Subject: Seven-axis arm for our kitchen workstations

Hello,

We build demonstration and test kitchens, and sell them from a catalogue to catering schools, food labs and small canteens. We now want a seven-axis collaborative arm that stands in the worktop, with its controller in its base, a camera at the wrist and a two-finger gripper. It will stir, fetch utensils and wipe down beside people, without a fence, so it must feel a contact and stop. We expect to sell 1,000 a year. It is a premium product: function comes first, though the price still has to be defended.

It should reach at least 550 mm from the shoulder to the tool flange, carry 5 kg at the flange, and move the flange at 1.5 m/s at full reach. It must return to a taught point within 0.2 mm. One fitter sets it in place, so keep it under 10 kg. The gripper should take things up to 60 mm wide and 500 g.

The worktop is 30 mm thick with a 130 mm hole, and the arm goes in from above. It stands on our support, 103.5 mm below the worktop's surface, on six M5 bolts on a 76 mm circle. The hole must look closed and keep crumbs out.

Splashes are constant: the arm itself must meet IP54, with no cables outside it between worktop and wrist. Supply is 24 V DC, about 200 W in normal work. Our two-channel stop button must halt the arm before its power goes. If the supply fails while it stands loaded, it may sink 20 mm at most.

Customers' tools use six M4 screws on a 49 mm circle, with 24 V and RS485 beside them. Our depth camera is 90 × 25 × 25 mm, with two M3 threads 45 mm apart in its back and USB 3. We also want two lit teaching buttons at the wrist.

We have an ordinary machine shop with sheet-metal work, welding and printing, and the usual outside foundries, moulders, platers, spring makers and board assemblers.

Regards

## Design

**What the outstretched arm asks of each joint**

I alternate roll and pitch joints on one line, beginning with a roll in the base. The third joint lets the elbow swing round a pot while the hand stays put. The lengths are 256 mm from shoulder to elbow, 210 mm to the wrist pitch and 167 mm to the flange, 633 mm in all.

The worst hold is straight out with 5 kg. At J2 the payload alone is 5 × 9.81 × 0.633 = 31 N m, and I estimate 16 N m for the arm, camera and gripper: 47 N m. At J4 it is 18.5 + 5.7 = 24 N m, and at J6 8.2 + 1.8 = 10 N m. With the next pitch joint bent, J3 and J5 see the same as J4 and J6. So three joint sizes will do, rated 60, 30 and 11 N m: large for J1 and J2, medium for J3 and J4, small for the wrist.

Direct drive would be quiet and free of play. But a closed motor of this size keeps up only about 16 kPa in its air gap. On a rotor of 18.5 mm radius, 47 N m would take a stack 1.4 m long. A planetary gear brings the motor down to size, but 0.2 mm at 633 mm is about one arcminute, and ordinary planetary play is several. I choose strain wave reducers.

With the flexspline fixed and the rigid ring driving, the ratios are 101 and 81. At 70 % efficiency the large motor's 0.85 N m gives 0.85 × 101 × 0.7 = 60 N m, the medium one's 0.53 N m gives 30 and the small one's 0.2 N m gives 11.3. The required 1.5 m/s is 136°/s at J2, or about 2,290 rpm at the motor, which holds its torque up to 2,800.

**One module, three diameters**

Each joint is a self-contained module, 70, 60 or 50 mm across, that is built and run in on the bench. From the front come output plate, reducer, motor, brake, encoders and drive board. The reducer's crossed rollers carry the next link, so no second bearing or housing surrounds them. The snout that holds the shaft seal and front bearing reaches into the hollow flexspline, which leaves more length for the motor stack.

One encoder reads the motor and one the output, so the arm needs no homing; for J7, which turns 360° each way, the controller must also remember the turn. Contact has to be felt from motor current, as I fit no torque sensor; gear friction will hide the lightest touches.

For the brakes I would like one type. A 37 mm spring-applied disc brake of 0.3 N m suits the wrist, where it holds 0.3 × 81 = 24 N m against 10. On J2 it would hold only 30 N m against 47, and on J4 24 against 24. So J1 to J4 get a solenoid whose plunger drops into a twelve-toothed star wheel. The wheel slips between two linings: 65 N × 0.4 × 2 × 16.5 mm × 101 is 87 N m at J2, and the medium one slips at 45. The price is a small sag before a tooth catches, up to 30°/101 = 0.3°, or 3.3 mm at the flange from J2, and 2.4 mm from J4. The wheels then slip until the fall is spent: without gear friction, another 3.3 × 47 / (87 − 47) = 3.9 mm and 2.4 × 24 / (45 − 24) = 2.7 mm, so 12 mm in all. Six teeth would let it sink twice as far, 25 mm against the 20 allowed. What the arm falls before the plungers drop comes on top, and lengthens the slip: 25 ms of free fall is 3 mm and costs another 4 mm of slip, which makes 19 mm.

Motor housings are turned from 6061, motor and output shafts from 7075. Reducers, motors, bearings and solenoids are bought, with the reducers' two rings drilled to order.

**Wires that have to twist**

Driving every motor from the base would mean eighteen phase wires through J1's 12 mm bore, besides the encoder leads. Instead each module has its own drive board, and only two power wires and a signal lead run from board to board. They lie close to the axis in each hollow output shaft, held by slit rubber discs, and twist there. The wires get thinner outward, from AWG14 behind a 15 A fuse to AWG26 at the tool, with fuses to match.

The camera's USB 3 link cannot simply join that bundle. From the controller board to the wrist it runs as four leads of micro coaxials with slim plugs that pass the bores, joined on small boards under the ear covers, so that a worn lead is changed alone. An amplifier on the controller board is meant to make up the loss.

The stop button has two channels. The motors halt the arm, the brakes drop after 0.5 s and the bridges sleep after 0.6 s. Neither timer's line is fed from the motor bus, so a falling load can't hold the brakes open. A resistor on the bottom plate takes the braking energy.

**Skins that carry the load**

The links are six shells in A356, with walls of 3 to 3.9 mm. Milling them from solid fails on the inside, which widens again behind a narrow waist. They are cast on sand cores, and machined at the ends, seats, bores, grooves and screw holes. At the upper arm's waist, taken as an oval 50 mm wide in the bending direction and 26 mm deep with a 3.9 mm wall, 47 N m gives about 13 MPa, and J2's peak of 120 N m 33, against some 60 in fatigue for A356-T6. Stiffness and castability set these walls, not strength.

Each pitch joint has a barrel on one side and an ear on the other. The ear's outer crown is a moulded ABS cover, since it carries nothing. Behind it are the link screws, the wire slack and the camera coupling. Lip seals close four roll seams, oiled felts three pitch seams, and silicone bands cover the outer screw rows.

**Standing in the worktop**

The base is a cored casting, 107 mm across, with an 80 mm column. Over its sockets it fits in a circle of about 124 mm, so it goes down the 130 mm hole a little off centre. A 140 mm stainless disc then covers the hole by 5 mm all round and leaves crumbs only 0.4 mm at the column. The most that J2's motor can give, 120 N m, with some 200 N sideways, puts about 170 N m on the foot, or 2 × 170 / (6 × 0.038) = 1.5 kN on the worst M5 bolt, which in class 8.8 is tightened to some 6 kN.

**The hand**

A 23 mm collar beyond J7 carries the camera's bracket and lets its lead out. The flange holds the tool threads, the two buttons, the power and data socket and their board.

Parallelogram fingers keep the pads parallel over a 70 mm opening. One self-locking actuator pushes a crosshead, and two toggles turn the links. Its 180 N give about 15 N at each pad when wide open; near shut the leverage rises, so the controller must cut the thrust to about 50 N for 20 N. Most of the gripper's parts are milled, as 1,000 sets a year do not call for dies.

**Putting it together**

J1 goes into the column and the controller goes in from below. Then shell and module alternate outward, each module plugged in before it is seated. Each ear cover closes once the module beyond it is wired and seated. Collar, camera, flange and gripper follow. For service, three screws free a cover and an M3 screw jacks it off its O-ring.

**Where it stands against the brief**

- Seven axes and 550 mm reach: met, with 633 mm.
- 5 kg: to be tested. By calculation J2, J4 and J6 hold it, with the load at the flange face. J6 has 1 N m to spare, so the load's centre may lie only 20 mm further out; the buyer must say if it lies beyond, which takes a stronger J5 and J6. The motors' ratings need a heat run.
- 1.5 m/s: the motors reach it by calculation, with 1.8 m/s at continuous torque; beside people it is missed with 5 kg, as shown below.
- 0.2 mm return, contact sensing, the camera's USB 3 link, IP54: to be tested. The gripper and camera case are open and not part of the IP54 claim.
- Under 10 kg: met, at an estimated 8.45 kg.
- Worktop, support (six M5 on 76 mm, 103.5 mm down), tool pattern (six M4 on 49 mm, 24 V and RS485 beside it), camera mounting (two M3, 45 mm apart), buttons, no cables outside up to the wrist: met.
- 24 V: met. The 200 W average is to be tested; one large joint at full rating draws 13 A, so the supply needs more in hand.
- Stop sequence: to be tested.
- 20 mm sag: to be tested. By calculation it is 12 mm before gear friction and the plungers' delay are counted, and 19 mm if the plungers take 25 ms to drop. With a tenth less lining friction that becomes 22 mm, so the brake springs must be strengthened, or sorted by measured slip torque.
- Gripper: 60 mm is met. For 500 g, two pads at 15 N and friction 0.4 hold 12 N against 5; wet utensils are to be tested.
- Price: not costed; reducers, motors and castings need quotes first.

Some weak spots stay open. Peak torques of 120 and 60 N m exceed the reducers' repeated limits of 107 and 56, so the controller's ramps must stay below those. Travel is limited by software alone; hard stops, or a second watch on the output encoders, must be added. The camera's micro coaxials bend near their limit in the forearm and wrist, and need a flexing test or wider loops. First castings of the base and knuckles want an X-ray for voids, and the whole arm a load test.

**Catching at speed, touching people**

Two things still have to be measured, and both hold up the release. Twelve teeth give a plunger far less time to drop between them. After a fall from rest it has over 2 ms, but at full speed only 0.7 ms, where six teeth would leave 2.4. To enter 0.5 mm in 0.7 ms, its 1.5 g need a spring of about 3 N, which the solenoid must still pull back. If it skips, a joint that loses its supply at speed runs on. So it must be tested that it catches a joint at full speed and survives the blow of some 600 N. Beside people the controller caps speed, and joint torque beyond what holds the load, at values found by measuring blows and squeezes against ISO/TS 15066. Nothing in the arm tells it when nobody is in reach, so the cap always applies. For 5 kg against a chest (40 kg, 25 N/mm, 280 N) that standard gives at most 280 / √(4.4 × 25,000) = 0.84 m/s, so 1.5 m/s is missed. Either a scanner must be added that lifts the cap when nobody is near, or the buyer must agree to less.

design.py (build123d, millimetres) builds the pieces and their assembly, and ends with product, the parts list, where each made piece names the folder of its shop programs. Part 1 of 4:

FILE: design.py
"""Seven-axis collaborative kitchen arm with its controller base, wrist camera and two-finger gripper."""

import math
from functools import cache

from build123d import *


class Sizes:
    """A set of named sizes."""

    def __init__(self, **sizes):
        self.__dict__.update(sizes)


# ---- Axes. The base's mounting face is z = 0; angles count from the upright arm. ----
SHOULDER_Z, UPPER_ARM, FOREARM, WRIST = 240.5, 256, 210, 167
COUNTER_Z = SHOULDER_Z - 137  # the counter top; the base stands on a support under it
SEAM_1, SEAM_3, SEAM_5, SEAM_7 = 99, 151, 130, 115  # J1 under J2; the others beyond the pitch axis before them
POSE = (0, 5, 0, 103.5, 3, 73.5, -35)
TRAVEL = (178, 130, 178, 135, 178, 128, 360)  # each way

# ---- Fits and fasteners ----
SLIP, BOND, PRESS, SLIDE = 0.04, 0.06, 0.01, 0.02  # on the diameter; bearing seats are finished to 0.005
LEAD_IN, SEAM_GAP, RUN_GAP = 0.4, 0.6, 0.3
COARSE = {2: 0.4, 2.5: 0.45, 3: 0.5, 4: 0.7, 5: 0.8}  # ISO 261
CLEAR = {2: 2.4, 2.5: 2.9, 3: 3.4, 4: 4.5}  # ISO 273
CAP_HEAD = {2: 3.8, 2.5: 4.5, 3: 5.5, 4: 7}  # ISO 4762
SUNK_HEAD = 2.24  # ISO 10642, times the thread
SINK = 0.1  # a countersunk head lies this far under its face

# ---- Joint modules. Each lies behind its output face, z = 0; depths count from there. ----
PLATE, DISH, PILOT, PLATE_PILOT = 7, 3.5, 1, 0.6  # output plate
GRIP_DISC_T, GRIP_SEAT, GRIP_PRESS, GRIP_SLIT = 2, 1.5, 0.1, 0.3  # the rubber discs that hold the wires at a shaft's ends
POWER_LANE, SIGNAL_LANE, SIGNAL_GRIP = 1.3, 1.1, 1.6  # their passages
RING_GAP, BRIM = 0.4, 1.5  # between the reducer's rings; width and thickness of its flexspline's brim
HOUSING_FLANGE, HOUSING_FRONT, HOUSING_WALL, HOUSING_LAP, LAP_ROW = 3, 8, 1.5, 5.5, 2.4
SNOUT_WALL, CAM_GAP, CAM_SHOULDER = 2, 0.5, 1.5  # the wall round the front bearing, inside the flexspline; from the seal's ring to the cam; the step down to the cam's seat
BEARING_W, WAVE_W, WAVE_T, WAVES = 4, 0.6, 0.2, 4
PRELOAD = 0.1
THIN_BEARINGS = {10: (15, 6700), 12: (18, 6701), 15: (21, 6702), 17: (23, 6703), 20: (27, 6704), 25: (32, 6705), 30: (37, 6706)}  # ISO 15 series 67
SEAL_AT, SEAL_W, SEAL_T, SEAL_CORD, SEAL_SQUEEZE = 0.6, 2.2, 0.8, 1.5, 0.1  # PTFE ring on the motor shaft and the soft O-ring behind it
FACE_CORD, FACE_GROOVE, SQUEEZE = 1, 1.4, 0.2  # O-rings on the reducer's faces
END_TURNS, AIR_GAP = 2, 0.5
VOLTS, RATED_RPM = 24, 2800  # a motor holds its continuous torque up to this speed, and runs faster with less
KEY, KEY_DEPTH, CAM_KEY = 2, 1.2, 6  # DIN 6885
SPACER, STAR_T, PRESSURE_T, SHIELD_T = 4, 1, 0.5, 0.5
BRAKE_T = STAR_T + PRESSURE_T
STAR_TEETH, TOOTH_ROOT, TOOTH_TIP, TOOTH_FILLET = 12, 5, 2, 2
HUB_FLAT, LINING_WEAR = 0.7, 0.5  # the two flats that drive a pressure plate, and how far they run on past it
CLUTCH_W, CLUTCH_T, CLIP_T, CLIP_GROOVE, CLIP_DEPTH = 1.2, 0.5, 0.7, 0.8, 0.4  # the spring that presses on a star wheel, and its retaining ring
LINING_T = 0.8  # the friction washer on each side of a star wheel
DISC_BRAKE_R = 18.7
SOLENOID_D, SOLENOID_L, SOLENOID_NOSE, NOSE_L, NOSE_PITCH, NOSE_BOSS = 11, 16, 5, 2.5, 0.5, 7.5
PLUNGER_D, PLUNGER_ROD, PLUNGER_IN, PLUNGER_STROKE = 3.5, 3, 9, 2
REAR_WALL, REAR_RIM, BOSS_D, BOSS_FILLET, LEAD_SLOT = 5.5, 1.2, 5, 2.6, 5.6
CODE_END, CODE_R, CODE_T, CODE_READ_R = 8.7, 14.5, 1.6, 11.24  # output encoder: tracks of 32 and 31 pole pairs, 1.8 to each side of their sensor's middle
POLE_RING, POLE_T, CARRIER_T, POLE_READ_R, POLES = (15, 16.9), 1.4, 0.6, 17.5, 14  # motor encoder: as many poles as the motor has
BOARD_T, BOARD_GAP, STANDOFF, STANDOFF_THREAD, LID_T, LID_SLEEVE = 1.6, 1.3, 5, 4, 1, 8.5
SHORT_SLEEVE = 4  # an arm's scoop leaves a rear cover less room
LANE_ANGLE, LID_SLOT = 320, 3  # the slot through which the wires slip into a rear cover
TIE_FINGER, TIE_REACH, TIE_INSETS = 2, 6.5, {"power": 4.6, "signal": 9.2}  # a rear cover's fingers for cable ties, and how far inside its screw they stand
BOSS_ANGLES, MOTOR_LEAD_ANGLE, BRAKE_ANGLE, DISC_BRAKE_ANGLES = (78, 215, 335), 25, 278, (135, 315)
PLUG_ANGLES = {"J1": 48, "J2": 151, "J3": -48, "J4": 107, "J5": 0, "J6": 243}  # power in, signal in, power out, signal out, motor, brake
COUPLER, COUPLER_CORNER, COUPLER_ROW = (8.2, 8, 0.8), 1, 2  # the board under each ear's cover on which two camera leads meet


def module(**sizes):
    """The sizes of one joint module, with those that follow from them.
    snout: how far the housing carries its shaft seal and front bearing into the flexspline; spacer: from the rotor to the brake."""
    m = Sizes(**sizes)
    m.r, m.step = m.d / 2, 360 / m.screws
    m.roll_seam = PLATE / 2 + m.row
    m.ring_row = m.roll_seam + m.row
    m.pitch_seam = m.ring_row + SPIGOT / 2
    m.dish_r, m.dowel_r = m.bolt_r - 7, m.bolt_r - 4.5
    m.hat_r = m.gear_r + 1 + BRIM
    m.plate_pilot_r, m.housing_pilot_r = m.gear_r + 0.5 + FACE_GROOVE, m.hat_r + FACE_GROOVE
    m.rigid_end, m.teeth_end = PLATE + m.screw + 0.2, PLATE + PILOT + m.teeth
    m.grip_r = m.way / 2 + 1.2
    m.case_r = m.stator_r + HOUSING_WALL
    m.flange_bolt_r = (m.r + m.case_r) / 2
    m.seat = m.gear_end + HOUSING_FLANGE + m.flange_screw + 0.2
    m.track_r = m.neck / 2 - 0.1
    m.snap_at = m.gear_end - m.snout
    m.front = m.snap_at + HOUSING_FRONT
    m.cam_r, m.cam_end = m.neck / 2 - CAM_SHOULDER, m.snap_at - CAM_GAP
    m.rotor_at = m.front + END_TURNS
    m.coils_end = m.rotor_at + m.stack + END_TURNS
    m.star_at = m.rotor_at + m.stack + m.spacer
    m.rear = m.star_at + BRAKE_T + SPACER
    m.hub_r = m.shaft / 2 + 2.5
    m.shaft_end = m.rear + CODE_END - CODE_T - RUN_GAP
    m.board_at = m.rear + CODE_END + BOARD_GAP
    m.lid_at = m.board_at + BOARD_T + LID_SLEEVE
    m.board_r, m.boss_r = m.case_r + 0.5, m.case_r - 2.2
    m.rotor_key_at = m.star_at + BRAKE_T + 1 - m.rotor_key / 2
    m.cam_key_at = m.cam_end - 0.5 - CAM_KEY / 2
    return m


SPIGOT, SPIGOT_WALL = 9, 2.2  # a barrel's spigot under the skirt of the next ear
FELT_T = 0.8  # the washer that closes a pitch seam
LIP_WALL, LIP_SEAT, LIP_ROOM, LIP_BODY, LIP_T, LIP_PRESS = 1, 1.8, 0.6, 1.2, 0.8, 0.2  # the lip seal that closes a roll seam
DOWEL, DOWEL_LENGTH, TIE_POST = 2.5, 6, 14  # the last joint's dowel is longer, and the tool's wires are tied to it
CLOCK_PIN, CLOCK_LENGTH, CLOCK_PROUD, CLOCK_SLOT = 2, 4, 1.2, 2  # a pin in a module's rim and its slot in the shell
RING_PIN, PLATE_PIN = -1 / 6, 2 / 3  # their places, as shares of the screws' spacing
LEDGE, LEDGE_ARC = 1.5, 210  # the shoulder in a shell on which a module's flange sits, and how far it runs round a knuckle
# torque, amps: the motor's, continuous and peak; idle_rpm: its speed without load. The joint's rated and peak torques count 70 % for the gear.
# gear_torque: what the gear bears without end, at each start and stop, and for moments. The controller's ramps stay under the second.
LARGE = module(name="Large", d=70, row=7, band=7.7, screws=8, ring_screws=16, screw=3, screw_length=8, spigot_screw=6, ring_hole=4.4, flange_screw=3, link_screw=3, bolt_r=30,
               gear_r=25, teeth=8, gear_bolt_r=30.5, gear_end=24, race_r=28.6, roller=3, stator_r=27.5, rotor_r=18.5, stack=25.5, neck=30, shaft=25, core=15, way=12, way_at=2.4, grip=3.5,
               snout=6.5, spacer=3, rotor_key=20, torque=(0.85, 1.7), amps=(13, 26), idle_rpm=3500,
               plug_r=18, brake_r=24, ratio=101, rated=60, peak=120, speed=180, gear_size=20, gear_torque=(64, 107, 191), clutch=65, lining_r=18)
MEDIUM = module(name="Medium", d=60, row=6.5, band=7, screws=8, ring_screws=8, screw=2.5, screw_length=6, spigot_screw=6, ring_hole=4.5, flange_screw=2.5, link_screw=3, bolt_r=25.5,
                gear_r=21.5, teeth=7, gear_bolt_r=26, gear_end=22, race_r=24.6, roller=2.5, stator_r=23.5, rotor_r=16, stack=22.5, neck=25, shaft=20, core=12, way=9.5, way_at=1.8, grip=2.9,
                snout=5.5, spacer=3, rotor_key=20, torque=(0.53, 1.06), amps=(8, 16), idle_rpm=3450,
                plug_r=17.5, brake_r=20.5, ratio=81, rated=30, peak=60, speed=225, gear_size=17, gear_torque=(35, 56, 113), clutch=50, lining_r=15)
SMALL = module(name="Small", d=50, row=6, band=6.6, screws=6, ring_screws=6, screw=2.5, screw_length=6, spigot_screw=5, ring_hole=3.6, flange_screw=2, link_screw=2.5, bolt_r=21,
               gear_r=17.5, teeth=6, gear_bolt_r=21.5, gear_end=21, race_r=20.2, roller=2, stator_r=19.5, rotor_r=12.5, stack=13.5, neck=20, shaft=17, core=10, way=7.5, way_at=1.3, grip=1.7,
               snout=1.5, spacer=SPACER, rotor_key=16, torque=(0.2, 0.45), amps=(3.2, 7.2), idle_rpm=3650,
               plug_r=15.5, brake_r=14.5, ratio=81, rated=11, peak=25, speed=225, gear_size=14, gear_torque=(14, 30, 61))
MODULES = (LARGE, LARGE, MEDIUM, MEDIUM, SMALL, SMALL, SMALL)

# ---- Link shells. The pitch axis is y, the dome faces -y, and the neck runs down -z to the roll seam. ----
# r: barrel; seam: y of its open end; dome, crown, full: height, depth and fullness of its closed end; blend: into the neck.
# rows: depth, half width, reach to the dome's side, reach to the seam's side; their corners are rounded over "soft".
THROAT, END_STOCK = 4, 1.5
BAND_DEPTH, BAND_PROUD, BAND_GRIP = 0.4, 0.4, 0.2
WEB, WEB_PILOT, CABLE_SLOT = 3.5, 3, 11  # flange inside each ear
COVER_T, COVER_LIP, COVER_GAP, COVER_BOSS, COVER_FLOOR, JACK_SCREW = 2.4, 0.8, 0.2, 6.8, 1.8, 3
SHOULDER = Sizes(pitch=LARGE, roll=LARGE, reach=SEAM_1, r=40, seam=8, dome=75, crown=25, full=2.8, blend=18, wall=3.5, soft=14,
                 rows=[(0, 33, 59, 0), (36, 27.5, 66, 3), (54, 24.5, 50, 4), (79, 40, 40, 40)])
UPPER = Sizes(pitch=LARGE, roll=MEDIUM, reach=SEAM_3, r=40, seam=-SHOULDER.seam - SEAM_GAP, dome=44, crown=20, full=3.2, blend=12, wall=3.9, soft=18,
              rows=[(0, 28, 37, -14), (30, 35, 42, -13), (52, 25, 37, -11), (87, 34.5, 34.5, 34.5)])
ELBOW = Sizes(pitch=MEDIUM, roll=MEDIUM, reach=UPPER_ARM - SEAM_3, r=34.5, seam=6, dome=72, crown=24, full=2.8, blend=20, wall=3.5, soft=16,
              rows=[(0, 32, 57, -2), (30, 28.5, 65, 1), (51, 26.5, 51, 2), (87, 34.5, 34.5, 34.5)])
FORE = Sizes(pitch=MEDIUM, roll=SMALL, reach=SEAM_5, r=35, seam=-ELBOW.seam - SEAM_GAP, dome=41, crown=18, full=3.2, blend=11, wall=3.6, soft=16,
             rows=[(0, 24, 35, -12), (27, 29.5, 39.5, -11), (45, 20, 34, -10), (66, 28.5, 28.5, 28.5)])
KNUCKLE = Sizes(pitch=SMALL, roll=SMALL, reach=FOREARM - SEAM_5, r=29, seam=3, dome=69, crown=22, full=2.7, blend=18, wall=3, soft=14,
                rows=[(0, 25, 56, -4), (24, 22.5, 62, -1), (43, 21, 44, 0), (65, 28.5, 28.5, 28.5)])
WRIST_TUBE = Sizes(pitch=SMALL, roll=SMALL, reach=SEAM_7, r=29, seam=-KNUCKLE.seam - SEAM_GAP, dome=36, crown=16, full=3.2, blend=9, wall=3.3, soft=11,
                   rows=[(0, 19, 30, -9), (22, 21, 34.5, -8), (36, 20, 31, -6), (51, 26.5, 29, 28.5), (55, 28.5, 28.5, 28.5)])

# ---- Base ----
COLUMN_R, DISC_D, DISC_T = SHOULDER.rows[-1][1], 140, 1.5
BASE_R, BASE_WALL, BASE_RIM, BASE_TOP, BASE_SLOPE = 53.5, 4.5, 9, COUNTER_Z - 8, 16
FOOT_T, FOOT_PILOT, FOOT_SCREW_R, FOOT_BOLT_R = 10, 2.2, 48.5, 38
FOOT_SEAL = 1.35  # the chamfer in which the base's O-ring is squeezed
PANEL_Y, PANEL_Z, PANEL_W, PANEL_PITCH = 55, 46, 46, 22
CONTROLLER_R, CONTROLLER_BORE_R, CONTROLLER_SCREW_R = 43, 6.5, 37
CONTROLLER_PLUGS = {"J1": (-21, 18), "J3": (24, -8), "J4": (-18, 1), "J5": (-6, 14), "J6": (10, 18), "J7": (16, 6), "J8": (11, -12)}  # supply, drives, signal, switch, stop, network, resistor
REDRIVER, REDRIVER_ROW = (35, -7.5), 8  # the camera link's amplifier, and its socket on each side
RESISTOR_Z, RESISTOR_WELL_R, RESISTOR, RESISTOR_FOOT, RESISTOR_SCREWS = 8, 30, (36, 24, 4.5), (52, 24, 1.5), 44
USB_Z, USB_SEAT_R, USB_D, USB_STEM, USB_PITCH = 46, 52.4, 17, 16, 1  # the camera's socket
MICRO_B = (12.25, 1.85, 3.5)  # its mouth, to USB 3.0 Micro-B

# ---- Tool end. The flange face is z = 0, +z points along the tool and +x to the camera. ----
TOOL_R = WRIST_TUBE.rows[-1][1]
TOOL_PLATE_Z = SEAM_7 + SMALL.roll_seam - WRIST
COLLAR, COLLAR_BORE_R = 23, 19
FLANGE_FLOOR, FLANGE_ROOM_R, FLANGE_BOLT_R, FLANGE_PILOT_R, FLANGE_PILOT = 6.5, 20, 24.5, 10, 2  # six M4 on a 49 mm circle
TOOL_BOARD_R, TOOL_SCREW_R, TOOL_STANDOFF, TOOL_SCREW_ANGLES = 18.5, 15.3, 12, (38, 150, 210, 322)
TOOL_PLUG_R, TOOL_PAD_R, TOOL_PLUG_ANGLES = 12, 12, {"J1": -75, "J2": 75}  # power, signal
BUTTON_Z, BUTTON_ANGLE, BUTTON_D, BUTTON_H, BUTTON_STEM, STEM, STEM_PITCH = -12, 118, 13, 1.5, 12, 8, 0.75
BUTTON_BOSS, BUTTON_SEAT_R, BUTTON_BLEND, SOCKET_SEAT_R = 15, 31.5, 3.2, 27.2
PORT_ANGLES, PORT_SEATS = (-BUTTON_ANGLE, BUTTON_ANGLE, 180), (BUTTON_SEAT_R, BUTTON_SEAT_R, SOCKET_SEAT_R)  # blue button, green button, tool socket
PLUG_D, SOCKET_H = 9.5, 3
WRIST_PLUG = Sizes(length=33, leg_at=25.5, leg=19, boot=23, swing=16)
GRIPPER_PLUG = Sizes(length=23, leg_at=15, leg=14, boot=14, swing=-35)
BRACKET_TOP, BRACKET_H, BRACKET_W, BRACKET_WRAP, BRACKET_WING, BRACKET_FILLET = -42.8, 13.6, 22, 44, 3, 12
BRACKET_BORE_Z, BRACKET_SCREW_Y, TONGUE_W, TONGUE_T, TONGUE_END, TONGUE_SCREW_X = -39, 7, 17.5, 4, 75, 70
CASE_BACK, CASE_FRONT, CASE_L, CASE_R, CASE_TAPER, CASE_WALL = 60, 93, 93.5, 14.2, 4.2, 1.8
CASE_TOP, CASE_SHELF, CASE_SEAT, CASE_END, CASE_LID, LID_BEVEL = -42, -33.5, -29, -7, 2.5, 0.8
DRAIN_D, DRAIN_Z, DRAIN_ANGLE = 2, -10, 70
CASE_SCREWS, CASE_EAR = [(x, y) for x in (57.5, 89.5) for y in (-25.5, 25.5)], 3.5
VENT_Z, VENT_ROW, VENT_W, VENT_L, VENT_PITCH, VENTS, VENT_SLANT = -21, 5.8, 1.5, 4.2, 2.8, 19, 35
CAMERA_L, CAMERA_W, CAMERA_X, CAMERA_SCREWS, CAMERA_PLUG_Y = 90, 25, 78.5, 45, 34
USB_C, USB_HEAD = (8.3, 2.5, 6.5), (11, 6, 11.5)  # the tongue of a USB Type-C plug, and its angled head

# ---- Gripper, in the tool's frame: the fingers spread along y. ----
ADAPTER_T = 7
TAB_W, TAB_T, TAB_END = 29, 5.5, 23  # the lug behind the gripper
GRIP_T, GRIP_W, CHEEK, WALL_END = 24, 42, 2.5, 59.5
GRIP_OUTLINE = [(GRIP_W / 2, ADAPTER_T, 0), (GRIP_W / 2, 74, 13), (42.5, 79.5, 7), (42.5, 91.5, 7), (12, 101, 10)]  # y, z, corner radius
INNER_PIVOT, OUTER_PIVOT = (28, 88), (37, 86)
LINK, LINK_TAIL, TAIL_CRANK, LINK_W, LINK_LEAN, PIN = 39, 10.2, 12, 6.6, 18.5, 3
TAIL_RELIEF, TAIL_RELIEF_R = 1, 12
LINK_T, FINGER_T, FORK = GRIP_T - 2 * CHEEK - 0.2, 14, 9
FINGER_OUTLINE = [(-9.5, 26, 1), (-2, 26, 1), (-2, 9, 3.5), (12.3, 1, 3), (12.3, -5.8, 3), (-2.5, -3, 3), (-9.5, 5, 3)]
PAD_T, PAD_L, OPENING = 2, 16, 70
OVERTRAVEL = 1  # at both ends of the gap: it takes up the pins' play and squeezes the pads
TOGGLE, TOGGLE_W, TONGUE, CROSSHEAD_PIN, CROSSHEAD_H, BUSH_L = 30.7, 6, 6, 5, 7, 10
ACTUATOR_W, ACTUATOR_Z, ACTUATOR_L, ROD_D = 14, 10, 38, 5
GRIP_SOCKET_Z, GRIP_BEVEL, BLANKING_SCREW = 26, 0.6, (-17.5, 10.5)
GRIP_SCREWS, TAB_SCREWS = [(-17, 48), (17, 48), (0, 94)], [(-10, 13), (10, 13)]
LEAD_D = 3.2

# ---- The 24 V bus: wire and amps into J1 to J7 and into the tool board ----
# Each hop bears its largest joint at rated torque and speed while the others hold, or the whole wrist and the tool at once.
BUS = [("AWG14", 13), ("AWG14", 13), ("AWG16", 9), ("1.0 mm2", 9), ("1.0 mm2", 9), ("AWG20", 6), ("AWG20", 3.5), ("AWG26", 0.8)]
# Slow fuses, in amps: the controller's, and that at the outlet of each joint's drive board. None is larger than the wires and plugs behind it.
MAIN_FUSE, ONWARD_FUSES = 15, (None, 10, 10, 10, 6, 6, 2)
DRIVE_BOARDS = ("drive board", "fused drive board", *["drive board"] * 4, "end drive board")


# ======================================================================
# Sketches and features that many pieces share
# ======================================================================
def polar(r, angle, z=0):
    return Vector(r * math.cos(math.radians(angle)), r * math.sin(math.radians(angle)), z)


def half_section(points, plane=Plane.XY):
    """The face through points (r, z) that is revolved about the plane's normal."""
    return Face(Wire.make_polygon([plane.from_local_coords((r, 0, z)) for r, z in points]))


def turn(points, plane=Plane.XY, mode=Mode.ADD):
    return revolve(half_section(points, plane), Axis(plane.origin, plane.z_dir), mode=mode)


def broken(points):
    """A turned outline in which each corner marked (r, z, c) has a chamfer c."""
    out = []
    for before, p, after in zip(points[-1:] + points[:-1], points, points[1:] + points[:1]):
        for other in (before, after) if len(p) == 3 else (None,):
            share = p[2] / math.dist(p[:2], other[:2]) if other else 0
            out.append(tuple(v + (w - v) * share for v, w in zip(p[:2], other or p)))
    return out


def band(r0, r1, z0, z1):
    return [(r0, z0), (r1, z0), (r1, z1), (r0, z1)]


def rounded(corners):
    """A flat outline through corners (x, y, radius)."""
    with BuildSketch() as outline:
        turning = sum(a[0] * b[1] - a[1] * b[0] for a, b in zip(corners, corners[1:] + corners[:1]))
        Polygon(*[c[:2] for c in corners][::1 if turning > 0 else -1], align=None)
        for x, y, radius in corners:
            if radius:
                fillet(outline.vertices().sort_by_distance((x, y, 0))[0], radius)
    return outline.sketch


def hole(at, along, d, depth, thread=0, pitch=None, sink=0, ream=False, flat=False, blind=False):
    """A hole from "at". With "thread" it is tapped so deep, and d is the thread's size. A blind reamed hole is drilled 1 deeper."""
    pitch = pitch or COARSE.get(d)
    return Sizes(at=Vector(at), along=Vector(along), d=d, depth=depth, thread=thread, pitch=pitch, sink=sink, ream=ream, flat=flat, blind=blind,
                 drill=round(d - pitch, 2 if d < 3 else 1) if thread else round(d - 0.2, 1) if ream else d)


def drill(holes):
    """Cuts the holes from the piece that is being built."""
    cutters = []
    for h in holes:
        mouth = [(h.sink / 2, -0.1), (h.sink / 2, 0), (h.d / 2, (h.sink - h.d) / 2)] if h.sink else [(h.d / 2, -0.1)]
        wall = [(h.d / 2, h.thread), (h.drill / 2, h.thread), (h.drill / 2, h.depth)] if 0 < h.thread < h.depth else [(h.d / 2, h.depth)]
        wall += [(h.drill / 2, h.depth), (h.drill / 2, h.depth + 1)] * h.blind
        plane = Plane(h.at, z_dir=h.along)
        cutters.append(Solid.revolve(half_section([(0, -0.1), *mouth, *wall, (0, wall[-1][1])], plane), 360, Axis(h.at, h.along)))
    add(cutters, mode=Mode.SUBTRACT)


def seen_from(plane, holes):
    return [Sizes(**{**vars(h), "at": plane.from_local_coords(h.at), "along": plane.from_local_coords(h.along) - plane.origin}) for h in holes]


def axial(m, r, phase, z, way, *sizes, **kind):
    """A module's circle of lengthwise holes; phase is a share of their spacing."""
    return [hole(polar(r, (k + phase) * m.step, z), (0, 0, way), *sizes, **kind) for k in range(m.screws)]


def radial(m, r, z, *sizes, **kind):
    """A module's row of radial holes, in its bearing ring or its output plate."""
    count, first = (m.ring_screws, m.step / 12) if z == -m.ring_row else (m.screws, -m.step / 6)
    return [hole(polar(r, a, z), polar(-1, a), *sizes, **kind) for a in (first + k * 360 / count for k in range(count))]


def clock_hole(m, depth):
    """The hole for the pin that clocks the row of screws at that depth."""
    angle = (RING_PIN if depth == m.ring_row else PLATE_PIN) * m.step
    return hole(polar(m.r, angle, -depth), polar(-1, angle), CLOCK_PIN - 0.02, CLOCK_LENGTH - CLOCK_PROUD + 0.2, ream=True, blind=True)


def clock_slot(m, plane, depth, deep=CLOCK_SLOT):
    """The floor of the slot in a bore, in which that pin slides home."""
    pin = clock_hole(m, depth)
    with BuildSketch(Plane(pin.at, x_dir=-pin.along, z_dir=(0, 0, 1)).offset(1.3 if depth < m.ring_row else -1.3), mode=Mode.PRIVATE) as slot:
        RectangleRounded(2 * deep, CLOCK_PIN + SLIP, CLOCK_PIN / 2)
    return plane.location * slot.sketch


def sunk(size):
    return SUNK_HEAD * size + 2 * SINK


def shell_row(m, r, z):
    """The countersunk holes by which a shell of outer radius r is screwed to a module."""
    return radial(m, r, z, CLEAR[m.screw], r - m.r + 0.5, sink=sunk(m.screw))


def bearing_r(bore):
    return THIN_BEARINGS[bore][0] / 2


def shoulder_r(bore):
    """A shoulder that touches the inner ring only."""
    return bore / 2 + (1 if bore > 12 else 0.8)


def key_slot(seat_r):
    """The keyway of a hub on that seat of the motor shaft."""
    with BuildSketch() as slot:
        Rectangle(seat_r + KEY - KEY_DEPTH + 0.2, KEY + SLIP, align=(Align.MIN, Align.CENTER))
    return slot.sketch


# ======================================================================
# Joint module: made pieces
# ======================================================================
def output_shaft_outline(m):
    rim, end, bore = m.r - SLIP / 2, -m.rear - CODE_END, m.way / 2
    seat, pilot, nest = m.core / 2 - SLIDE / 2, m.plate_pilot_r - SLIP / 2, m.grip_r - GRIP_PRESS
    return broken([(bore, -DISH - GRIP_SEAT, 0.5), (nest, -DISH - GRIP_SEAT), (nest, -DISH, 0.3), (m.dish_r, -DISH), (m.dish_r, 0, 0.8), (rim, 0, LEAD_IN), (rim, -PLATE, LEAD_IN),
                   (pilot, -PLATE), (pilot, -PLATE - PLATE_PILOT), (shoulder_r(m.core), -PLATE - PLATE_PILOT), (shoulder_r(m.core), -PLATE - PILOT), (seat, -PLATE - PILOT),
                   (seat, end, 0.3), (bore, end, 0.5)])


def output_shaft_holes(m):
    seat = m.screw + 1
    return Sizes(shell=radial(m, m.r, -PLATE / 2, m.screw, 8, thread=7),
                 heads=axial(m, m.gear_bolt_r, 1 / 6, 0, -1, CAP_HEAD[m.screw] + 0.5, seat, flat=True),
                 ring=axial(m, m.gear_bolt_r, 1 / 6, -seat, -1, CLEAR[m.screw], PLATE - seat),
                 link=axial(m, m.bolt_r, 1 / 2, 0, -1, m.link_screw, PLATE, thread=PLATE),
                 dowel=[hole(polar(m.dowel_r, m.step / 2), (0, 0, -1), DOWEL - 0.02, DOWEL_LENGTH / 2 + 0.5, ream=True, blind=True)],
                 clock=[clock_hole(m, PLATE / 2)])


def make_output_shaft(m):
    """Output plate and the tube that runs back through the motor; the wires twist on its axis. It slides through both its bearings."""
    with BuildPart() as part:
        turn(output_shaft_outline(m))
        for group in vars(output_shaft_holes(m)).values():
            drill(group)
    return part.part


def make_cable_grip(m):
    """Slit rubber disc that is closed round the power wires, the signal wires and the camera's lead"""
    with BuildPart() as part:
        with BuildSketch():
            Circle(m.grip_r)
            with Locations((POWER_LANE, 0)):
                Circle(m.grip / 2, mode=Mode.SUBTRACT)
            with Locations((-m.way_at, 0)):
                SlotCenterToCenter(2 * SIGNAL_LANE, SIGNAL_GRIP, rotation=90, mode=Mode.SUBTRACT)
                Rectangle(2 * m.grip_r, GRIP_SLIT, align=(Align.MIN, Align.CENTER), mode=Mode.SUBTRACT)
        extrude(amount=GRIP_DISC_T)
    return part.part


def seal_groove_r(m):
    return m.track_r + SEAL_T + SEAL_CORD * (1 - SEAL_SQUEEZE)


def motor_housing_outline(m):
    face, end, lip, pilot = -m.gear_end, -m.rear - HOUSING_LAP, m.neck / 2 + RUN_GAP, m.housing_pilot_r - SLIP / 2
    seat, tight, relief = BEARING_W - m.front, bearing_r(m.neck) - PRESS / 2, shoulder_r(m.neck) + 0.8
    gland, floor, tip = seal_groove_r(m), -m.snap_at - SEAL_AT - SEAL_W, PILOT - m.snap_at
    snout = bearing_r(m.neck) + SNOUT_WALL
    return broken([(lip, floor), (gland, floor), (gland, tip, 0.3), (snout, tip, 0.3), (snout, face + PILOT), (pilot, face + PILOT, 0.3), (pilot, face), (m.r - 0.1, face, 0.3),
                   (m.r - 0.1, -m.seat, 0.3), (m.case_r, -m.seat), (m.case_r, end), (m.stator_r, end, LEAD_IN), (m.stator_r, -m.front),
                   (tight, -m.front, LEAD_IN), (tight, seat), (relief, seat), (relief, seat + 0.4), (lip, seat + 0.4)])


def snap_groove(m):
    return band(m.neck / 2, seal_groove_r(m) + 0.4, -m.snap_at - SEAL_AT, -m.snap_at)


def lap_row(m, r, *sizes, **kind):
    return [hole(polar(r, a, -m.rear - LAP_ROW), polar(-1, a), *sizes, **kind) for a in BOSS_ANGLES]


def motor_housing_holes(m):
    return Sizes(flange=axial(m, m.flange_bolt_r, 1 / 3, -m.gear_end, -1, CLEAR[m.flange_screw] - 0.2, m.seat - m.gear_end),
                 heads=axial(m, m.flange_bolt_r + 0.25, 1 / 3, -m.seat, 1, CAP_HEAD[m.flange_screw] + 0.6, m.flange_screw + 0.2, flat=True),
                 lap=lap_row(m, m.case_r, CLEAR[2], HOUSING_WALL + 0.5, sink=sunk(2)))


def lead_slots(m):
    """The motor's leads, and a disc brake's, run back outside the encoders in these."""
    with BuildSketch(mode=Mode.PRIVATE) as slots:
        for angle in (MOTOR_LEAD_ANGLE, BRAKE_ANGLE) if m is SMALL else (MOTOR_LEAD_ANGLE,):
            with PolarLocations(m.case_r + 2, 1, angle):
                SlotOverall(10, LEAD_SLOT)
    return slots.sketch


def lead_slot_end(m):
    return END_TURNS + 1.5 - m.coils_end


def make_motor_housing(m):
    """The back of its flange sits on the shell's shoulder, with the screw heads sunk below it.
    The stator's potted end turns are bonded flat to its front wall, which takes their heat."""
    with BuildPart() as part:
        turn(motor_housing_outline(m))
        turn(snap_groove(m), mode=Mode.SUBTRACT)
        extrude(Pos(0, 0, lead_slot_end(m)) * lead_slots(m), -m.rear, mode=Mode.SUBTRACT)
        for group in vars(motor_housing_holes(m)).values():
            drill(group)
    return part.part


def motor_shaft_outline(m):
    nose, end, seat, neck = -PLATE - PILOT, -m.shaft_end, m.shaft / 2 + PRESS / 2, m.neck / 2 + PRESS / 2
    recess, bore, cam, step = bearing_r(m.core) - PRESS / 2, shoulder_r(m.core) + 0.4, m.cam_r + PRESS / 2, -m.cam_end
    return broken([(recess, nose, 0.3), (cam, nose, 0.3), (cam, step), (m.track_r, step, 0.8), (m.track_r, BEARING_W + 0.3 - m.front), (neck, BEARING_W - m.front),
                   (neck, -m.front), (shoulder_r(m.neck), -m.front), (shoulder_r(m.neck), -m.rotor_at), (seat, -m.rotor_at), (seat, end, 0.3), (recess, end, 0.3), (recess, end + BEARING_W),
                   (bore, end + BEARING_W), (bore, nose - BEARING_W), (recess, nose - BEARING_W)])


def keyways(m):
    """The seat's radius, the depth of the middle and the length of each. The cam's key passes through the shaft seal."""
    return [(m.cam_r, m.cam_key_at, CAM_KEY), (m.shaft / 2, m.rotor_key_at, m.rotor_key)]


def make_motor_shaft(m):
    with BuildPart() as part:
        turn(motor_shaft_outline(m))
        for r, depth, length in keyways(m):
            with BuildSketch(Plane.YZ.offset(r - KEY_DEPTH)):
                with Locations((0, -depth)):
                    SlotOverall(length, KEY, rotation=90)
            extrude(amount=KEY, mode=Mode.SUBTRACT)
    return part.part


def spacer_outline(m):
    return broken([(m.shaft / 2 + 0.05, 0), (shoulder_r(m.shaft), 0), (m.shaft / 2 + 2, -1), (m.shaft / 2 + 2, 1 - SPACER), (shoulder_r(m.shaft), -SPACER), (m.shaft / 2 + 0.05, -SPACER)])


def make_spacer(m):
    with BuildPart() as part:
        turn(spacer_outline(m))
        extrude(key_slot(m.shaft / 2), -SPACER, mode=Mode.SUBTRACT)
    return part.part


def brake_hub_outline(m):
    bore, flange, end = m.shaft / 2 + 0.05, m.lining_r, -m.spacer - BRAKE_T - SPACER
    return [(bore, 0), (flange - 3, 0), (flange, 1.5 - m.spacer), (flange, LINING_T - m.spacer), (m.hub_r, LINING_T - m.spacer), (m.hub_r, end + 0.7), (shoulder_r(m.shaft), end), (bore, end)]


def clip_groove(m):
    top = -m.spacer - BRAKE_T - LINING_T - CLUTCH_W
    return band(m.hub_r - CLIP_DEPTH, m.hub_r + 1, top - CLIP_T, top - CLIP_T + CLIP_GROOVE)


def hub_flats(m):
    """What is milled off the hub's sleeve, at its floor."""
    with BuildSketch(Plane.XY.offset(LINING_WEAR - m.spacer - STAR_T - LINING_T), mode=Mode.PRIVATE) as flats:
        with PolarLocations(m.hub_r, 2, 90):
            Rectangle(2 * HUB_FLAT, m.hub_r)
    return flats.sketch


def make_brake_hub(m):
    """Keyed to the motor shaft; a wave spring presses the star wheel between a lining on its flange and one on the pressure plate."""
    with BuildPart() as part:
        turn(brake_hub_outline(m))
        turn(clip_groove(m), mode=Mode.SUBTRACT)
        extrude(key_slot(m.shaft / 2), -m.spacer - BRAKE_T - SPACER, mode=Mode.SUBTRACT)
        extrude(hub_flats(m), -2 * SPACER, mode=Mode.SUBTRACT)
    return part.part


def make_pressure_plate(m):
    """It carries the second lining, and slides on the hub's flats, which turn it."""
    with BuildPart() as part:
        with BuildSketch(mode=Mode.PRIVATE) as bore:
            Circle(m.hub_r + 0.1)
            Rectangle(4 * m.hub_r, 2 * (m.hub_r - HUB_FLAT + 0.1), mode=Mode.INTERSECT)
        with BuildSketch():
            Circle(m.lining_r)
            add(bore.sketch, mode=Mode.SUBTRACT)
        extrude(amount=PRESSURE_T)
    return part.part


def make_star_wheel(m):
    """The brake's plunger drops between its teeth when the power goes; it slips on its hub until the joint stands.
    It is light and its narrow ring gives, so that even at full speed a tooth strikes with only some 600 N."""
    ring, tip = m.lining_r, m.brake_r + 1
    with BuildPart() as part:
        with BuildSketch() as star:
            Circle(ring)
            with PolarLocations(ring - 1, STAR_TEETH, BRAKE_ANGLE + 180 / STAR_TEETH):
                Polygon((0, -TOOTH_ROOT / 2), (tip - ring + 1, -TOOTH_TIP / 2), (tip - ring + 1, TOOTH_TIP / 2), (0, TOOTH_ROOT / 2), align=None)
            fillet([v for v in star.vertices() if math.hypot(v.X, v.Y) > tip], 0.6)
            offset(amount=TOOTH_FILLET)
            offset(amount=-TOOTH_FILLET)
            Circle(m.hub_r + 0.15, mode=Mode.SUBTRACT)
        extrude(amount=STAR_T)
    return part.part


def rear_housing_holes(m):
    holes = Sizes(lap=lap_row(m, m.stator_r, 2, 7.6 - HOUSING_WALL, thread=6.9 - HOUSING_WALL), board=[hole(polar(m.boss_r, a, -m.board_at), (0, 0, 1), 2, 4.6, thread=4.1) for a in BOSS_ANGLES])
    if m is SMALL:
        holes.brake = [hole(polar(m.brake_r, a, -m.rear - REAR_WALL), (0, 0, 1), CLEAR[2], REAR_WALL, sink=sunk(2)) for a in DISC_BRAKE_ANGLES]
        holes.run_outs = [hole(h.at - (0, 0, REAR_RIM), h.along, h.d, h.depth, sink=h.sink + 2 * REAR_RIM) for h in holes.brake]
    else:
        holes.plunger = [hole(polar(m.brake_r, BRAKE_ANGLE, -m.rear), (0, 0, -1), PLUNGER_D + 0.1, m.board_at - m.rear - NOSE_L)]
        holes.solenoid = [hole(polar(m.brake_r, BRAKE_ANGLE, -m.board_at), (0, 0, 1), SOLENOID_NOSE, NOSE_L + 1.6, thread=NOSE_L + 0.8, pitch=NOSE_PITCH, flat=True)]
    return holes


def make_shield(m):
    """Soft steel disc that keeps the motor's field from the encoders."""
    with BuildPart() as part:
        with BuildSketch():
            Circle(m.stator_r - 0.1)
            Circle(m.shaft / 2 + 3, mode=Mode.SUBTRACT)
            for h in rear_housing_holes(m).brake if m is SMALL else rear_housing_holes(m).plunger:
                with Locations((h.at.X, h.at.Y)):
                    Circle(h.d / 2 + 0.15, mode=Mode.SUBTRACT)
        extrude(amount=SHIELD_T)
    return part.part


def rear_housing_outline(m):
    """As turned; the room between the bosses is milled afterwards."""
    face, lap, lip, room = -m.rear, m.stator_r - SLIP / 2, shoulder_r(m.shaft) + 0.5, POLE_RING[1] + RUN_GAP
    return broken([(bearing_r(m.shaft), face, LEAD_IN), (lap, face, LEAD_IN), (lap, face - HOUSING_LAP), (m.case_r, face - HOUSING_LAP), (m.case_r, -m.board_at),
                   (room, -m.board_at), (room, face - REAR_WALL), (lip, face - REAR_WALL), (lip, face - BEARING_W - WAVE_W), (bearing_r(m.shaft), face - BEARING_W - WAVE_W)])


def at_bosses(r, angles=BOSS_ANGLES):
    return Locations([Rot(0, 0, a) * Pos(r, 0) for a in angles])


def board_room(m):
    """The room for the parts under the drive board, at its floor."""
    with BuildSketch(Plane.XY.offset(-m.rear - HOUSING_LAP - REAR_RIM)) as room:
        Circle(m.case_r - REAR_RIM)
        with at_bosses(m.boss_r + 2):
            SlotCenterToCenter(4, BOSS_D, mode=Mode.SUBTRACT)
        if m is not SMALL:
            with PolarLocations(m.brake_r + 3, 1, BRAKE_ANGLE):
                SlotCenterToCenter(6, NOSE_BOSS, mode=Mode.SUBTRACT)
        offset(amount=-BOSS_FILLET)
        offset(amount=BOSS_FILLET)
    return room.sketch


def make_rear_housing(m):
    with BuildPart() as part:
        turn(rear_housing_outline(m))
        extrude(board_room(m), -CODE_END, mode=Mode.SUBTRACT)
        extrude(lead_slots(m), -m.lid_at, mode=Mode.SUBTRACT)
        for group in vars(rear_housing_holes(m)).values():
            drill(group)
    return part.part


def board_notches(m):
    """The leads and the solenoid pass the drive board in these: (radius, angle, diameter)."""
    leads = (m.case_r + 0.4, MOTOR_LEAD_ANGLE, LEAD_SLOT)
    return [leads, (leads[0], BRAKE_ANGLE, LEAD_SLOT) if m is SMALL else (m.brake_r + 1, BRAKE_ANGLE, SOLENOID_D + 2.6)]


def make_drive_board(m):
    """The bare board; its top side, with the sockets, faces the rear."""
    with BuildPart() as part:
        with BuildSketch():
            Circle(m.board_r)
            Circle(m.core / 2, mode=Mode.SUBTRACT)
            with at_bosses(m.boss_r, [-a for a in BOSS_ANGLES]):
                Circle(1.1, mode=Mode.SUBTRACT)
            for r, angle, d in board_notches(m):
                with Locations(polar(r, -angle)):
                    Circle(d / 2, mode=Mode.SUBTRACT)
        extrude(amount=BOARD_T)
    return part.part

def make_rear_cover(m):
    """Carries the cable grip over the drive board; the plugs stand between its arms, and the wires that come in are tied to its two fingers."""
    with BuildPart() as part:
        with BuildSketch():
            Circle(m.grip_r + 2)
            with at_bosses(m.boss_r / 2, BOSS_ANGLES[:2]):
                SlotCenterToCenter(m.boss_r, BOSS_D - 1.4)
            for inset in TIE_INSETS.values():
                with at_bosses(m.boss_r - inset, BOSS_ANGLES[1:2]):
                    Rectangle(TIE_FINGER, TIE_REACH, align=(Align.CENTER, Align.MAX))
                    with Locations((0, -TIE_REACH)):
                        Circle(TIE_FINGER / 2 + 0.4)
            with at_bosses(m.boss_r, BOSS_ANGLES[:2]):
                Circle(BOSS_D / 2)
                Circle(CLEAR[2] / 2, mode=Mode.SUBTRACT)
            Circle(m.way / 2 - 0.3, mode=Mode.SUBTRACT)
            with at_bosses(m.grip_r, [LANE_ANGLE]):
                Rectangle(2 * m.grip_r, LID_SLOT, mode=Mode.SUBTRACT)
        extrude(amount=LID_T)
    return part.part


def coupler_r(m):
    return (m.grip_r + m.dish_r) / 2 - 0.2


def make_coupler_board():
    with BuildPart() as part:
        with BuildSketch():
            RectangleRounded(*COUPLER[:2], COUPLER_CORNER)
        extrude(amount=COUPLER[2])
    return part.part


# ======================================================================
# Joint module: bought pieces
# ======================================================================
def make_ring(points):
    with BuildPart() as part:
        turn(points)
    return part.part


def make_o_ring(r, cord):
    with BuildPart() as part:
        Torus(r, cord / 2)
    return part.part


def make_snap_ring(r0, r1, thick):
    with BuildPart() as part:
        revolve(half_section(band(r0, r1, -thick, 0)), Axis.Z, 340)
    return part.part


def make_wave_spring(r0, r1, fitted, thick):
    swing = (fitted - thick) / 2 + PRELOAD
    angles = [k * 45 / WAVES for k in range(8 * WAVES)]
    rims = [Edge.make_spline([polar(r, a, swing * (1 + math.cos(math.radians(WAVES * a))) - PRELOAD) for a in angles], periodic=True) for r in (r0, r1)]
    with BuildPart() as part:
        add(Solid.extrude(Face.make_surface_from_curves(*rims), (0, 0, thick)))
    return part.part


def roller_track(m):
    z, half = -(m.rigid_end + RING_GAP + m.teeth_end) / 2, m.roller / math.sqrt(2)
    return [(m.race_r - half, z), (m.race_r, z - half), (m.race_r + half, z), (m.race_r, z + half)]


def face_seals(m):
    """Radius and depth of the O-rings on the reducer's two faces; each lies in the corner of a recess, under the pilot that enters it."""
    rise = FACE_CORD * (1 - SQUEEZE) / 2
    return [(m.plate_pilot_r - FACE_GROOVE / 2, PLATE + PLATE_PILOT + rise), (m.housing_pilot_r - FACE_GROOVE / 2, m.gear_end - PILOT - rise)]


def seal_track(r, depth):
    rise = FACE_CORD * (1 - SQUEEZE) / 2
    return band(r - FACE_GROOVE / 2, r + FACE_GROOVE / 2, -depth - rise, -depth + rise)


def rigid_ring_holes(m):
    return axial(m, m.gear_bolt_r, 1 / 6, -PLATE, -1, m.screw, m.rigid_end - PLATE, thread=m.rigid_end - PLATE)


def make_rigid_ring(m):
    """The reducer's output: the internal gear, which is also the crossed rollers' inner race."""
    with BuildPart() as part:
        turn([(m.plate_pilot_r, -PLATE), (m.r - RUN_GAP, -PLATE), (m.r - RUN_GAP, -m.rigid_end), (m.race_r - 0.2, -m.rigid_end), (m.race_r - 0.2, -m.teeth_end),
              (m.gear_r, -m.teeth_end), (m.gear_r, -PLATE - PLATE_PILOT - 0.1), (m.plate_pilot_r, -PLATE - PLATE_PILOT - 0.1)])
        turn(roller_track(m), mode=Mode.SUBTRACT)
        turn(seal_track(*face_seals(m)[0]), mode=Mode.SUBTRACT)
        drill(rigid_ring_holes(m))
    return part.part


def bearing_ring_holes(m):
    """The radial holes are flat and thread-milled, and lie behind the race."""
    return (radial(m, m.r, -m.ring_row, m.screw, m.ring_hole, thread=m.ring_hole) + [clock_hole(m, m.ring_row)]
            + axial(m, m.flange_bolt_r, 1 / 3, -m.gear_end, 1, m.flange_screw, 6.5, thread=6.5))


def make_bearing_ring(m):
    """The reducer's fixed ring: the crossed rollers' outer race, on which the shell sits. Its nose runs clear in the next link."""
    top, land, rim, nose = -m.rigid_end - RING_GAP, SPIGOT - m.pitch_seam, m.r - SLIP / 2, m.r - RUN_GAP
    floor, shoulder, back = PILOT + 0.1 - m.gear_end, PILOT + BRIM - m.gear_end, -m.teeth_end - RING_GAP
    with BuildPart() as part:
        turn(broken([(m.race_r + 0.2, top), (nose, top), (nose, land), (rim, land - RUN_GAP), (rim, -m.gear_end, LEAD_IN), (m.housing_pilot_r, -m.gear_end), (m.housing_pilot_r, floor),
                     (m.hat_r, floor), (m.hat_r, shoulder), (m.hat_r - BRIM, shoulder), (m.hat_r - BRIM, back), (m.race_r + 0.2, back)]))
        turn(roller_track(m), mode=Mode.SUBTRACT)
        turn(seal_track(*face_seals(m)[1]), mode=Mode.SUBTRACT)
        drill(bearing_ring_holes(m))
    return part.part


def make_flexspline(m):
    out, brim, boss = m.gear_r - 0.05, PILOT - m.gear_end, m.hat_r - BRIM
    return make_ring([(out - 0.45, -PLATE - PILOT), (out, -PLATE - PILOT), (out, -m.teeth_end), (out - 0.15, -m.teeth_end - 1), (out - 0.15, brim + 0.8), (boss, brim + 0.8),
                      (boss, brim + BRIM), (m.hat_r, brim + BRIM), (m.hat_r, brim), (boss, brim), (boss, brim + 0.4), (out - 0.45, brim + 0.4)])


def make_wave_generator(m):
    nose, end, out, bore, hub = -PLATE - PILOT, -m.cam_end, m.gear_r - 0.55, m.cam_r + BOND / 2, m.cam_r + 2.5
    with BuildPart() as part:
        turn([(bore, nose), (out, nose), (out, -m.teeth_end), (hub, -m.teeth_end), (hub, end), (bore, end)])
        extrude(key_slot(m.cam_r), end, mode=Mode.SUBTRACT)
    return part.part


def make_stator(m):
    """Twelve wound teeth in a laminated yoke."""
    bore, length = m.rotor_r + AIR_GAP, m.stack + 2 * END_TURNS
    with BuildPart() as part:
        turn([(bore + 1, 0), (m.stator_r - BOND / 2, 0), (m.stator_r - BOND / 2, END_TURNS - length), (m.stator_r - 1, -length), (bore + 1, -length),
              (bore, END_TURNS - length), (bore, -END_TURNS)])
        with BuildSketch():
            with PolarLocations(bore, 12):
                Rectangle(2 * (m.stator_r - bore - 2.5), 1)
        extrude(amount=-length, mode=Mode.SUBTRACT)
    return part.part


def make_rotor(m):
    with BuildPart() as part:
        turn(band(m.shaft / 2 + PRESS, m.rotor_r, -m.stack, 0))
        extrude(key_slot(m.shaft / 2), -m.stack, mode=Mode.SUBTRACT)
    return part.part


def make_key(length):
    with BuildPart() as part:
        with BuildSketch(Plane.YZ):
            SlotOverall(length, KEY, rotation=90)
        extrude(amount=KEY)
    return part.part


def make_solenoid():
    """Its nose screws into the rear housing; the coil stands in the drive board's notch."""
    bore, nose, r = PLUNGER_ROD / 2 + SLIP / 2, SOLENOID_NOSE / 2, SOLENOID_D / 2
    with BuildPart() as part:
        turn(broken([(0, -SOLENOID_L), (r, -SOLENOID_L, 0.5), (r, 0), (nose, 0), (nose, NOSE_L), (bore, NOSE_L), (bore, -PLUNGER_IN), (0, -PLUNGER_IN)]))
        with Locations([(side * r, 0, -SOLENOID_L) for side in (-1, 1)]):  # spanner flats
            Box(1, SOLENOID_D, 6, mode=Mode.SUBTRACT)
    return part.part


def make_plunger():
    neck, tip = NOSE_L + 0.1, CODE_END + BOARD_GAP + SPACER + PRESSURE_T - 0.6
    return make_ring(broken([(0, -PLUNGER_IN), (PLUNGER_ROD / 2, -PLUNGER_IN), (PLUNGER_ROD / 2, neck), (PLUNGER_D / 2, neck), (PLUNGER_D / 2, tip, 0.3), (0, tip)]))


def make_motor_magnet(m):
    bore, face, (inner, outer) = m.shaft / 2 + BOND / 2, -REAR_WALL - RUN_GAP, POLE_RING
    back = face - CARRIER_T
    return make_ring(broken([(bore, -BEARING_W, 0.3), (shoulder_r(m.shaft), -BEARING_W), (shoulder_r(m.shaft), face), (outer, face), (outer, back - POLE_T), (inner, back - POLE_T), (inner, back), (bore, back)]))


def make_output_magnet(m):
    bore, back = m.core / 2 + BOND / 2, CODE_T - CODE_END
    return make_ring(broken([(bore, back + RUN_GAP, 0.2), (shoulder_r(m.core), back + RUN_GAP), (shoulder_r(m.core), back), (CODE_R, back), (CODE_R, -CODE_END), (bore, -CODE_END)]))


def disc_brake_holes(m):
    return [hole(polar(m.brake_r, a, SHIELD_T), (0, 0, 1), 2, 3, thread=3) for a in DISC_BRAKE_ANGLES]


def make_brake_magnet(m):
    """Coil, springs, armature and end plate of the wrist's brake."""
    with BuildPart() as part:
        turn(band(m.shaft / 2 + 2.6, DISC_BRAKE_R, SHIELD_T, SPACER + BRAKE_T + 1))
        turn(band(0, m.brake_r - 1.2, SPACER + 0.2, SPACER + BRAKE_T + 0.1), mode=Mode.SUBTRACT)
        drill(disc_brake_holes(m))
    return part.part


def make_brake_disc(m):
    bore, hub, top = m.shaft / 2 + 0.05, m.shaft / 2 + 2, SPACER + BRAKE_T
    with BuildPart() as part:
        turn([(bore, 0), (shoulder_r(m.shaft), 0), (hub, 1), (hub, SPACER + 0.3), (m.brake_r - 1.5, SPACER + 0.3), (m.brake_r - 1.5, top), (bore, top)])
        extrude(key_slot(m.shaft / 2), top, mode=Mode.SUBTRACT)
    return part.part


def make_screw(standard, d, length):
    with BuildPart() as part:
        if standard == "ISO10642":
            top, head = 0, [(d / 2, d / 2 - SUNK_HEAD * d / 2), (SUNK_HEAD * d / 2, 0)]
        else:
            top, head = d, [(d / 2, 0), (CAP_HEAD[d] / 2, 0), (CAP_HEAD[d] / 2, d)]
        turn([(0, -length), (d / 2, -length), *head, (0, top)])
        with BuildSketch(Plane.XY.offset(top)):
            RegularPolygon((0.4 if top else 0.32) * d, 6, major_radius=False)
        extrude(amount=-0.45 * d, mode=Mode.SUBTRACT)
    return part.part


def make_standoff(length):
    """Hexagon spacer, M2 male and female."""
    with BuildPart() as part:
        with BuildSketch():
            RegularPolygon(1.75, 6, major_radius=False)
        extrude(amount=length)
        turn(band(0, 1, -STANDOFF_THREAD, 0))
        turn(band(0, 1, length - STANDOFF_THREAD, length), mode=Mode.SUBTRACT)
    return part.part


# ======================================================================
# Link shells: a domed barrel blended into a waisted neck
# ======================================================================
def ramp(x, soft):
    """max(x, 0), with its corner rounded over "soft" to each side."""
    return max(x, 0) + max(soft - abs(x), 0) ** 3 / (6 * soft * soft)


def ease(t):
    t = min(max(t, 0), 1)
    return t * t * (3 - 2 * t)


def oval(u, v, a, b, full):
    """How far (u, v) lies outside an oval of half axes a and b; full = 2 is an ellipse."""
    size = ((u / a) ** full + (v / b) ** full) ** (1 / full) + 1e-9
    return (size - 1) / (math.hypot((u / a / size) ** (full - 1) / a, (v / b / size) ** (full - 1) / b) + 1e-9)


def neck(s, depth):
    """Half width and the two reaches of the neck at that depth."""
    sizes, groove = s.rows[-1][1:], s.reach - s.roll.row - s.roll.band / 2
    past = lambda row: ramp(row[0] - depth, min(s.soft, groove + 2 - row[0]))
    for a, b in zip(s.rows, s.rows[1:]):
        sizes = [v + (p - q) * (past(b) - past(a)) / (b[0] - a[0]) for v, p, q in zip(sizes, a[1:], b[1:])]
    return sizes


def outside(s, x, y, z):
    """How far a point lies outside the shell's skin. The blend tightens toward the pitch seam."""
    barrel = oval(math.hypot(x, z), max(s.crown - s.dome - y, 0), s.r, s.crown, s.full)
    if z >= 0:
        return barrel
    half, front, back = neck(s, -z)
    tube = oval(abs(x), abs(y + (front - back) / 2), half, (front + back) / 2, 2)
    blend = s.blend * ease(-1.2 * z / s.r) * (0.15 + 0.85 * ease(2.5 * (s.seam - y) / (s.seam + s.dome)))
    return barrel - ramp(barrel - tube, blend + 1e-6)


def skin_section(s, y0, z0, tilt, middle, count=30):
    """Points round the +x half of the section in a plane that is hinged at (y0, z0)."""
    spot = lambda x, u: (x, y0 - u * math.cos(tilt), z0 + u * math.sin(tilt))

    def edge(dx, du):
        near, far = 0, 90 / math.hypot(dx, du)
        for _ in range(17):
            t = (near + far) / 2
            inside = (middle + t * du > 0 or not tilt) and outside(s, *spot(t * dx, middle + t * du)) < 0
            near, far = (t, far) if inside else (near, t)
        return t * dx, middle + t * du

    a, b = edge(0, 1)[1], edge(0, -1)[1]
    middle = (a + b) / 2
    wide = edge(1, 0)[0]
    return [spot(*edge(wide * math.sin(math.pi * k / count), (a - b) / 2 * math.cos(math.pi * k / count))) for k in range(count + 1)]


@cache
def skin_sections(s):
    """Level sections up the neck, then a fan of sections round the throat to the pitch seam."""
    throat, length, end = s.r + THROAT, s.reach + END_STOCK, s.seam + END_STOCK
    count, sections = round((length - throat) / 2), []
    for k in range(count):
        depth = length - (length - throat) * k / count
        _, front, back = neck(s, depth)
        sections.append(skin_section(s, 0, -depth, 0, (front - back) / 2))
    for k in range(41):
        up, across = throat * math.sin(k * math.pi / 80), (end + s.dome) / 2 * math.cos(k * math.pi / 80)
        sections.append(skin_section(s, end, -throat, math.atan2(up, across), math.hypot(up, across)))
    return sections


@cache
def skin(s, wall=0):
    """The shell's outer body, with stock on both ends; with a wall, the room inside it."""
    def inward(x, y, z, step=0.05):
        slope = [outside(s, x + i, y + j, z + k) - outside(s, x - i, y - j, z - k) for i, j, k in ((step, 0, 0), (0, step, 0), (0, 0, step))]
        return Vector(x, y, z) - Vector(slope).normalized() * wall

    ribs = [[inward(*p) if wall else p for p in rib] for rib in zip(*skin_sections(s))]
    half = Face.make_surface_from_array_of_points(ribs, tol=0.2 if wall else 0.06, min_deg=3, max_deg=3)
    rims = [half.edges().sort_by(Axis.Z)[0], min(half.edges(), key=lambda e: abs((e @ 0.5).Y - s.seam - END_STOCK) + abs((e @ 0.5).Z))]
    return Solid(Shell([half, half.mirror(Plane.YZ), *(Face(Wire([rim, rim.mirror(Plane.YZ)])) for rim in rims)])).fix()


def is_arm(s):
    """An arm shell has an ear and holds a roll module; a knuckle has a barrel and holds a pitch module."""
    return s.seam < 0


def pitch_plane(s):
    """The pitch module's output face, in the shell's frame."""
    if is_arm(s):
        return Plane((0, s.seam + SEAM_GAP - s.pitch.pitch_seam, 0), x_dir=(0, 0, 1), z_dir=(0, -1, 0))
    return Plane((0, s.seam + s.pitch.pitch_seam, 0), x_dir=(0, 0, -1), z_dir=(0, 1, 0))


def roll_plane(s):
    """The roll module's output face, in the shell's frame."""
    if is_arm(s):
        return Plane((0, 0, -s.reach - s.roll.roll_seam), x_dir=(0, -1, 0), z_dir=(0, 0, -1))
    return Plane((0, 0, s.roll.roll_seam - s.reach), x_dir=(0, 1, 0), z_dir=(0, 0, 1))


def tube_r(s):
    return s.rows[-1][1]


def spigot_r(s):
    return s.pitch.r + SPIGOT_WALL + (0.4 if s.pitch is LARGE else 0)


def cover_r(s):
    return s.pitch.bolt_r + CAP_HEAD[s.pitch.link_screw] / 2 + 0.75


def band_groove(m, r, depth):
    return band(r - BAND_DEPTH, r + 2, -depth - m.band / 2, -depth + m.band / 2)


def lip_seat(m, r, end):
    """The mouth of a shell that turns at a roll seam, with the counterbore for the lip seal."""
    return [(m.r, end + LIP_SEAT, LEAD_IN), (r - LIP_WALL, end + LIP_SEAT), (r - LIP_WALL, end, LIP_ROOM)]


def roll_row(s):
    return s.roll.ring_row if is_arm(s) else PLATE / 2


def roll_seat(s, stock=0):
    """The thicker wall that is bored for the roll module, down to its shoulder."""
    m, out = s.roll, tube_r(s) - s.wall / 2
    if is_arm(s):
        end = END_STOCK - m.roll_seam + stock
        return [(m.r - 1, end), (out, end), (out, -m.seat - 6), (m.r - LEDGE, -m.seat - 2)]
    end = -END_STOCK - m.roll_seam - stock
    return [(m.r - 1.2, end), (out, end), (out, 2), (out - 1, 4), (m.r - 1.2, 2.5)]


def pitch_seat(s, stock=0):
    """A knuckle's spigot, or the flange inside an ear."""
    m, out = s.pitch, s.r - s.wall / 2
    if not is_arm(s):
        end = SPIGOT - m.pitch_seam + 1 + stock
        return [(m.r - 1, end), (s.r - 0.8, end), (s.r - 0.8, -m.pitch_seam - 5), (m.r - 1, -m.pitch_seam - 3)]
    top, deep = s.dome + pitch_plane(s).origin.Y, s.crown - s.wall / 2
    crown = lambda r: (r, top - s.crown + deep * (1 - (r / out) ** s.full) ** (1 / s.full))
    inner = cover_r(s) - 1
    return [(m.dish_r, -1), (m.r - 1, -1), (m.r - 1, -WEB_PILOT), (out, -WEB_PILOT - 1), *(crown(out - (out - inner) * t) for t in (0.1, 0.4, 1)), (inner, WEB + 1), (m.dish_r, WEB + 1)]


def seats(s, stock=0):
    """Both seats as cast; an ear's flange has a gap toward the neck for the wires."""
    with BuildPart() as both:
        turn(pitch_seat(s, stock), pitch_plane(s))
        if is_arm(s):
            with BuildSketch(pitch_plane(s)):
                Rectangle(s.r, CABLE_SLOT, align=(Align.MAX, Align.CENTER))
            extrude(amount=s.r, both=True, mode=Mode.SUBTRACT)
        else:  # the pitch module's shoulder is a rib that keeps clear of the neck
            m, out, axis = s.pitch, s.r - s.wall / 2, pitch_plane(s).location.z_axis
            rib = half_section([(m.r - LEDGE, 0.7 - m.seat), (out, 1.2 - m.seat), (out, -m.seat - 3), (m.r - LEDGE, -m.seat - 2.5)], pitch_plane(s))
            revolve(rib.rotate(axis, 180 - LEDGE_ARC / 2), axis, LEDGE_ARC)
        turn(roll_seat(s, stock), roll_plane(s))
    return both.part.solids()
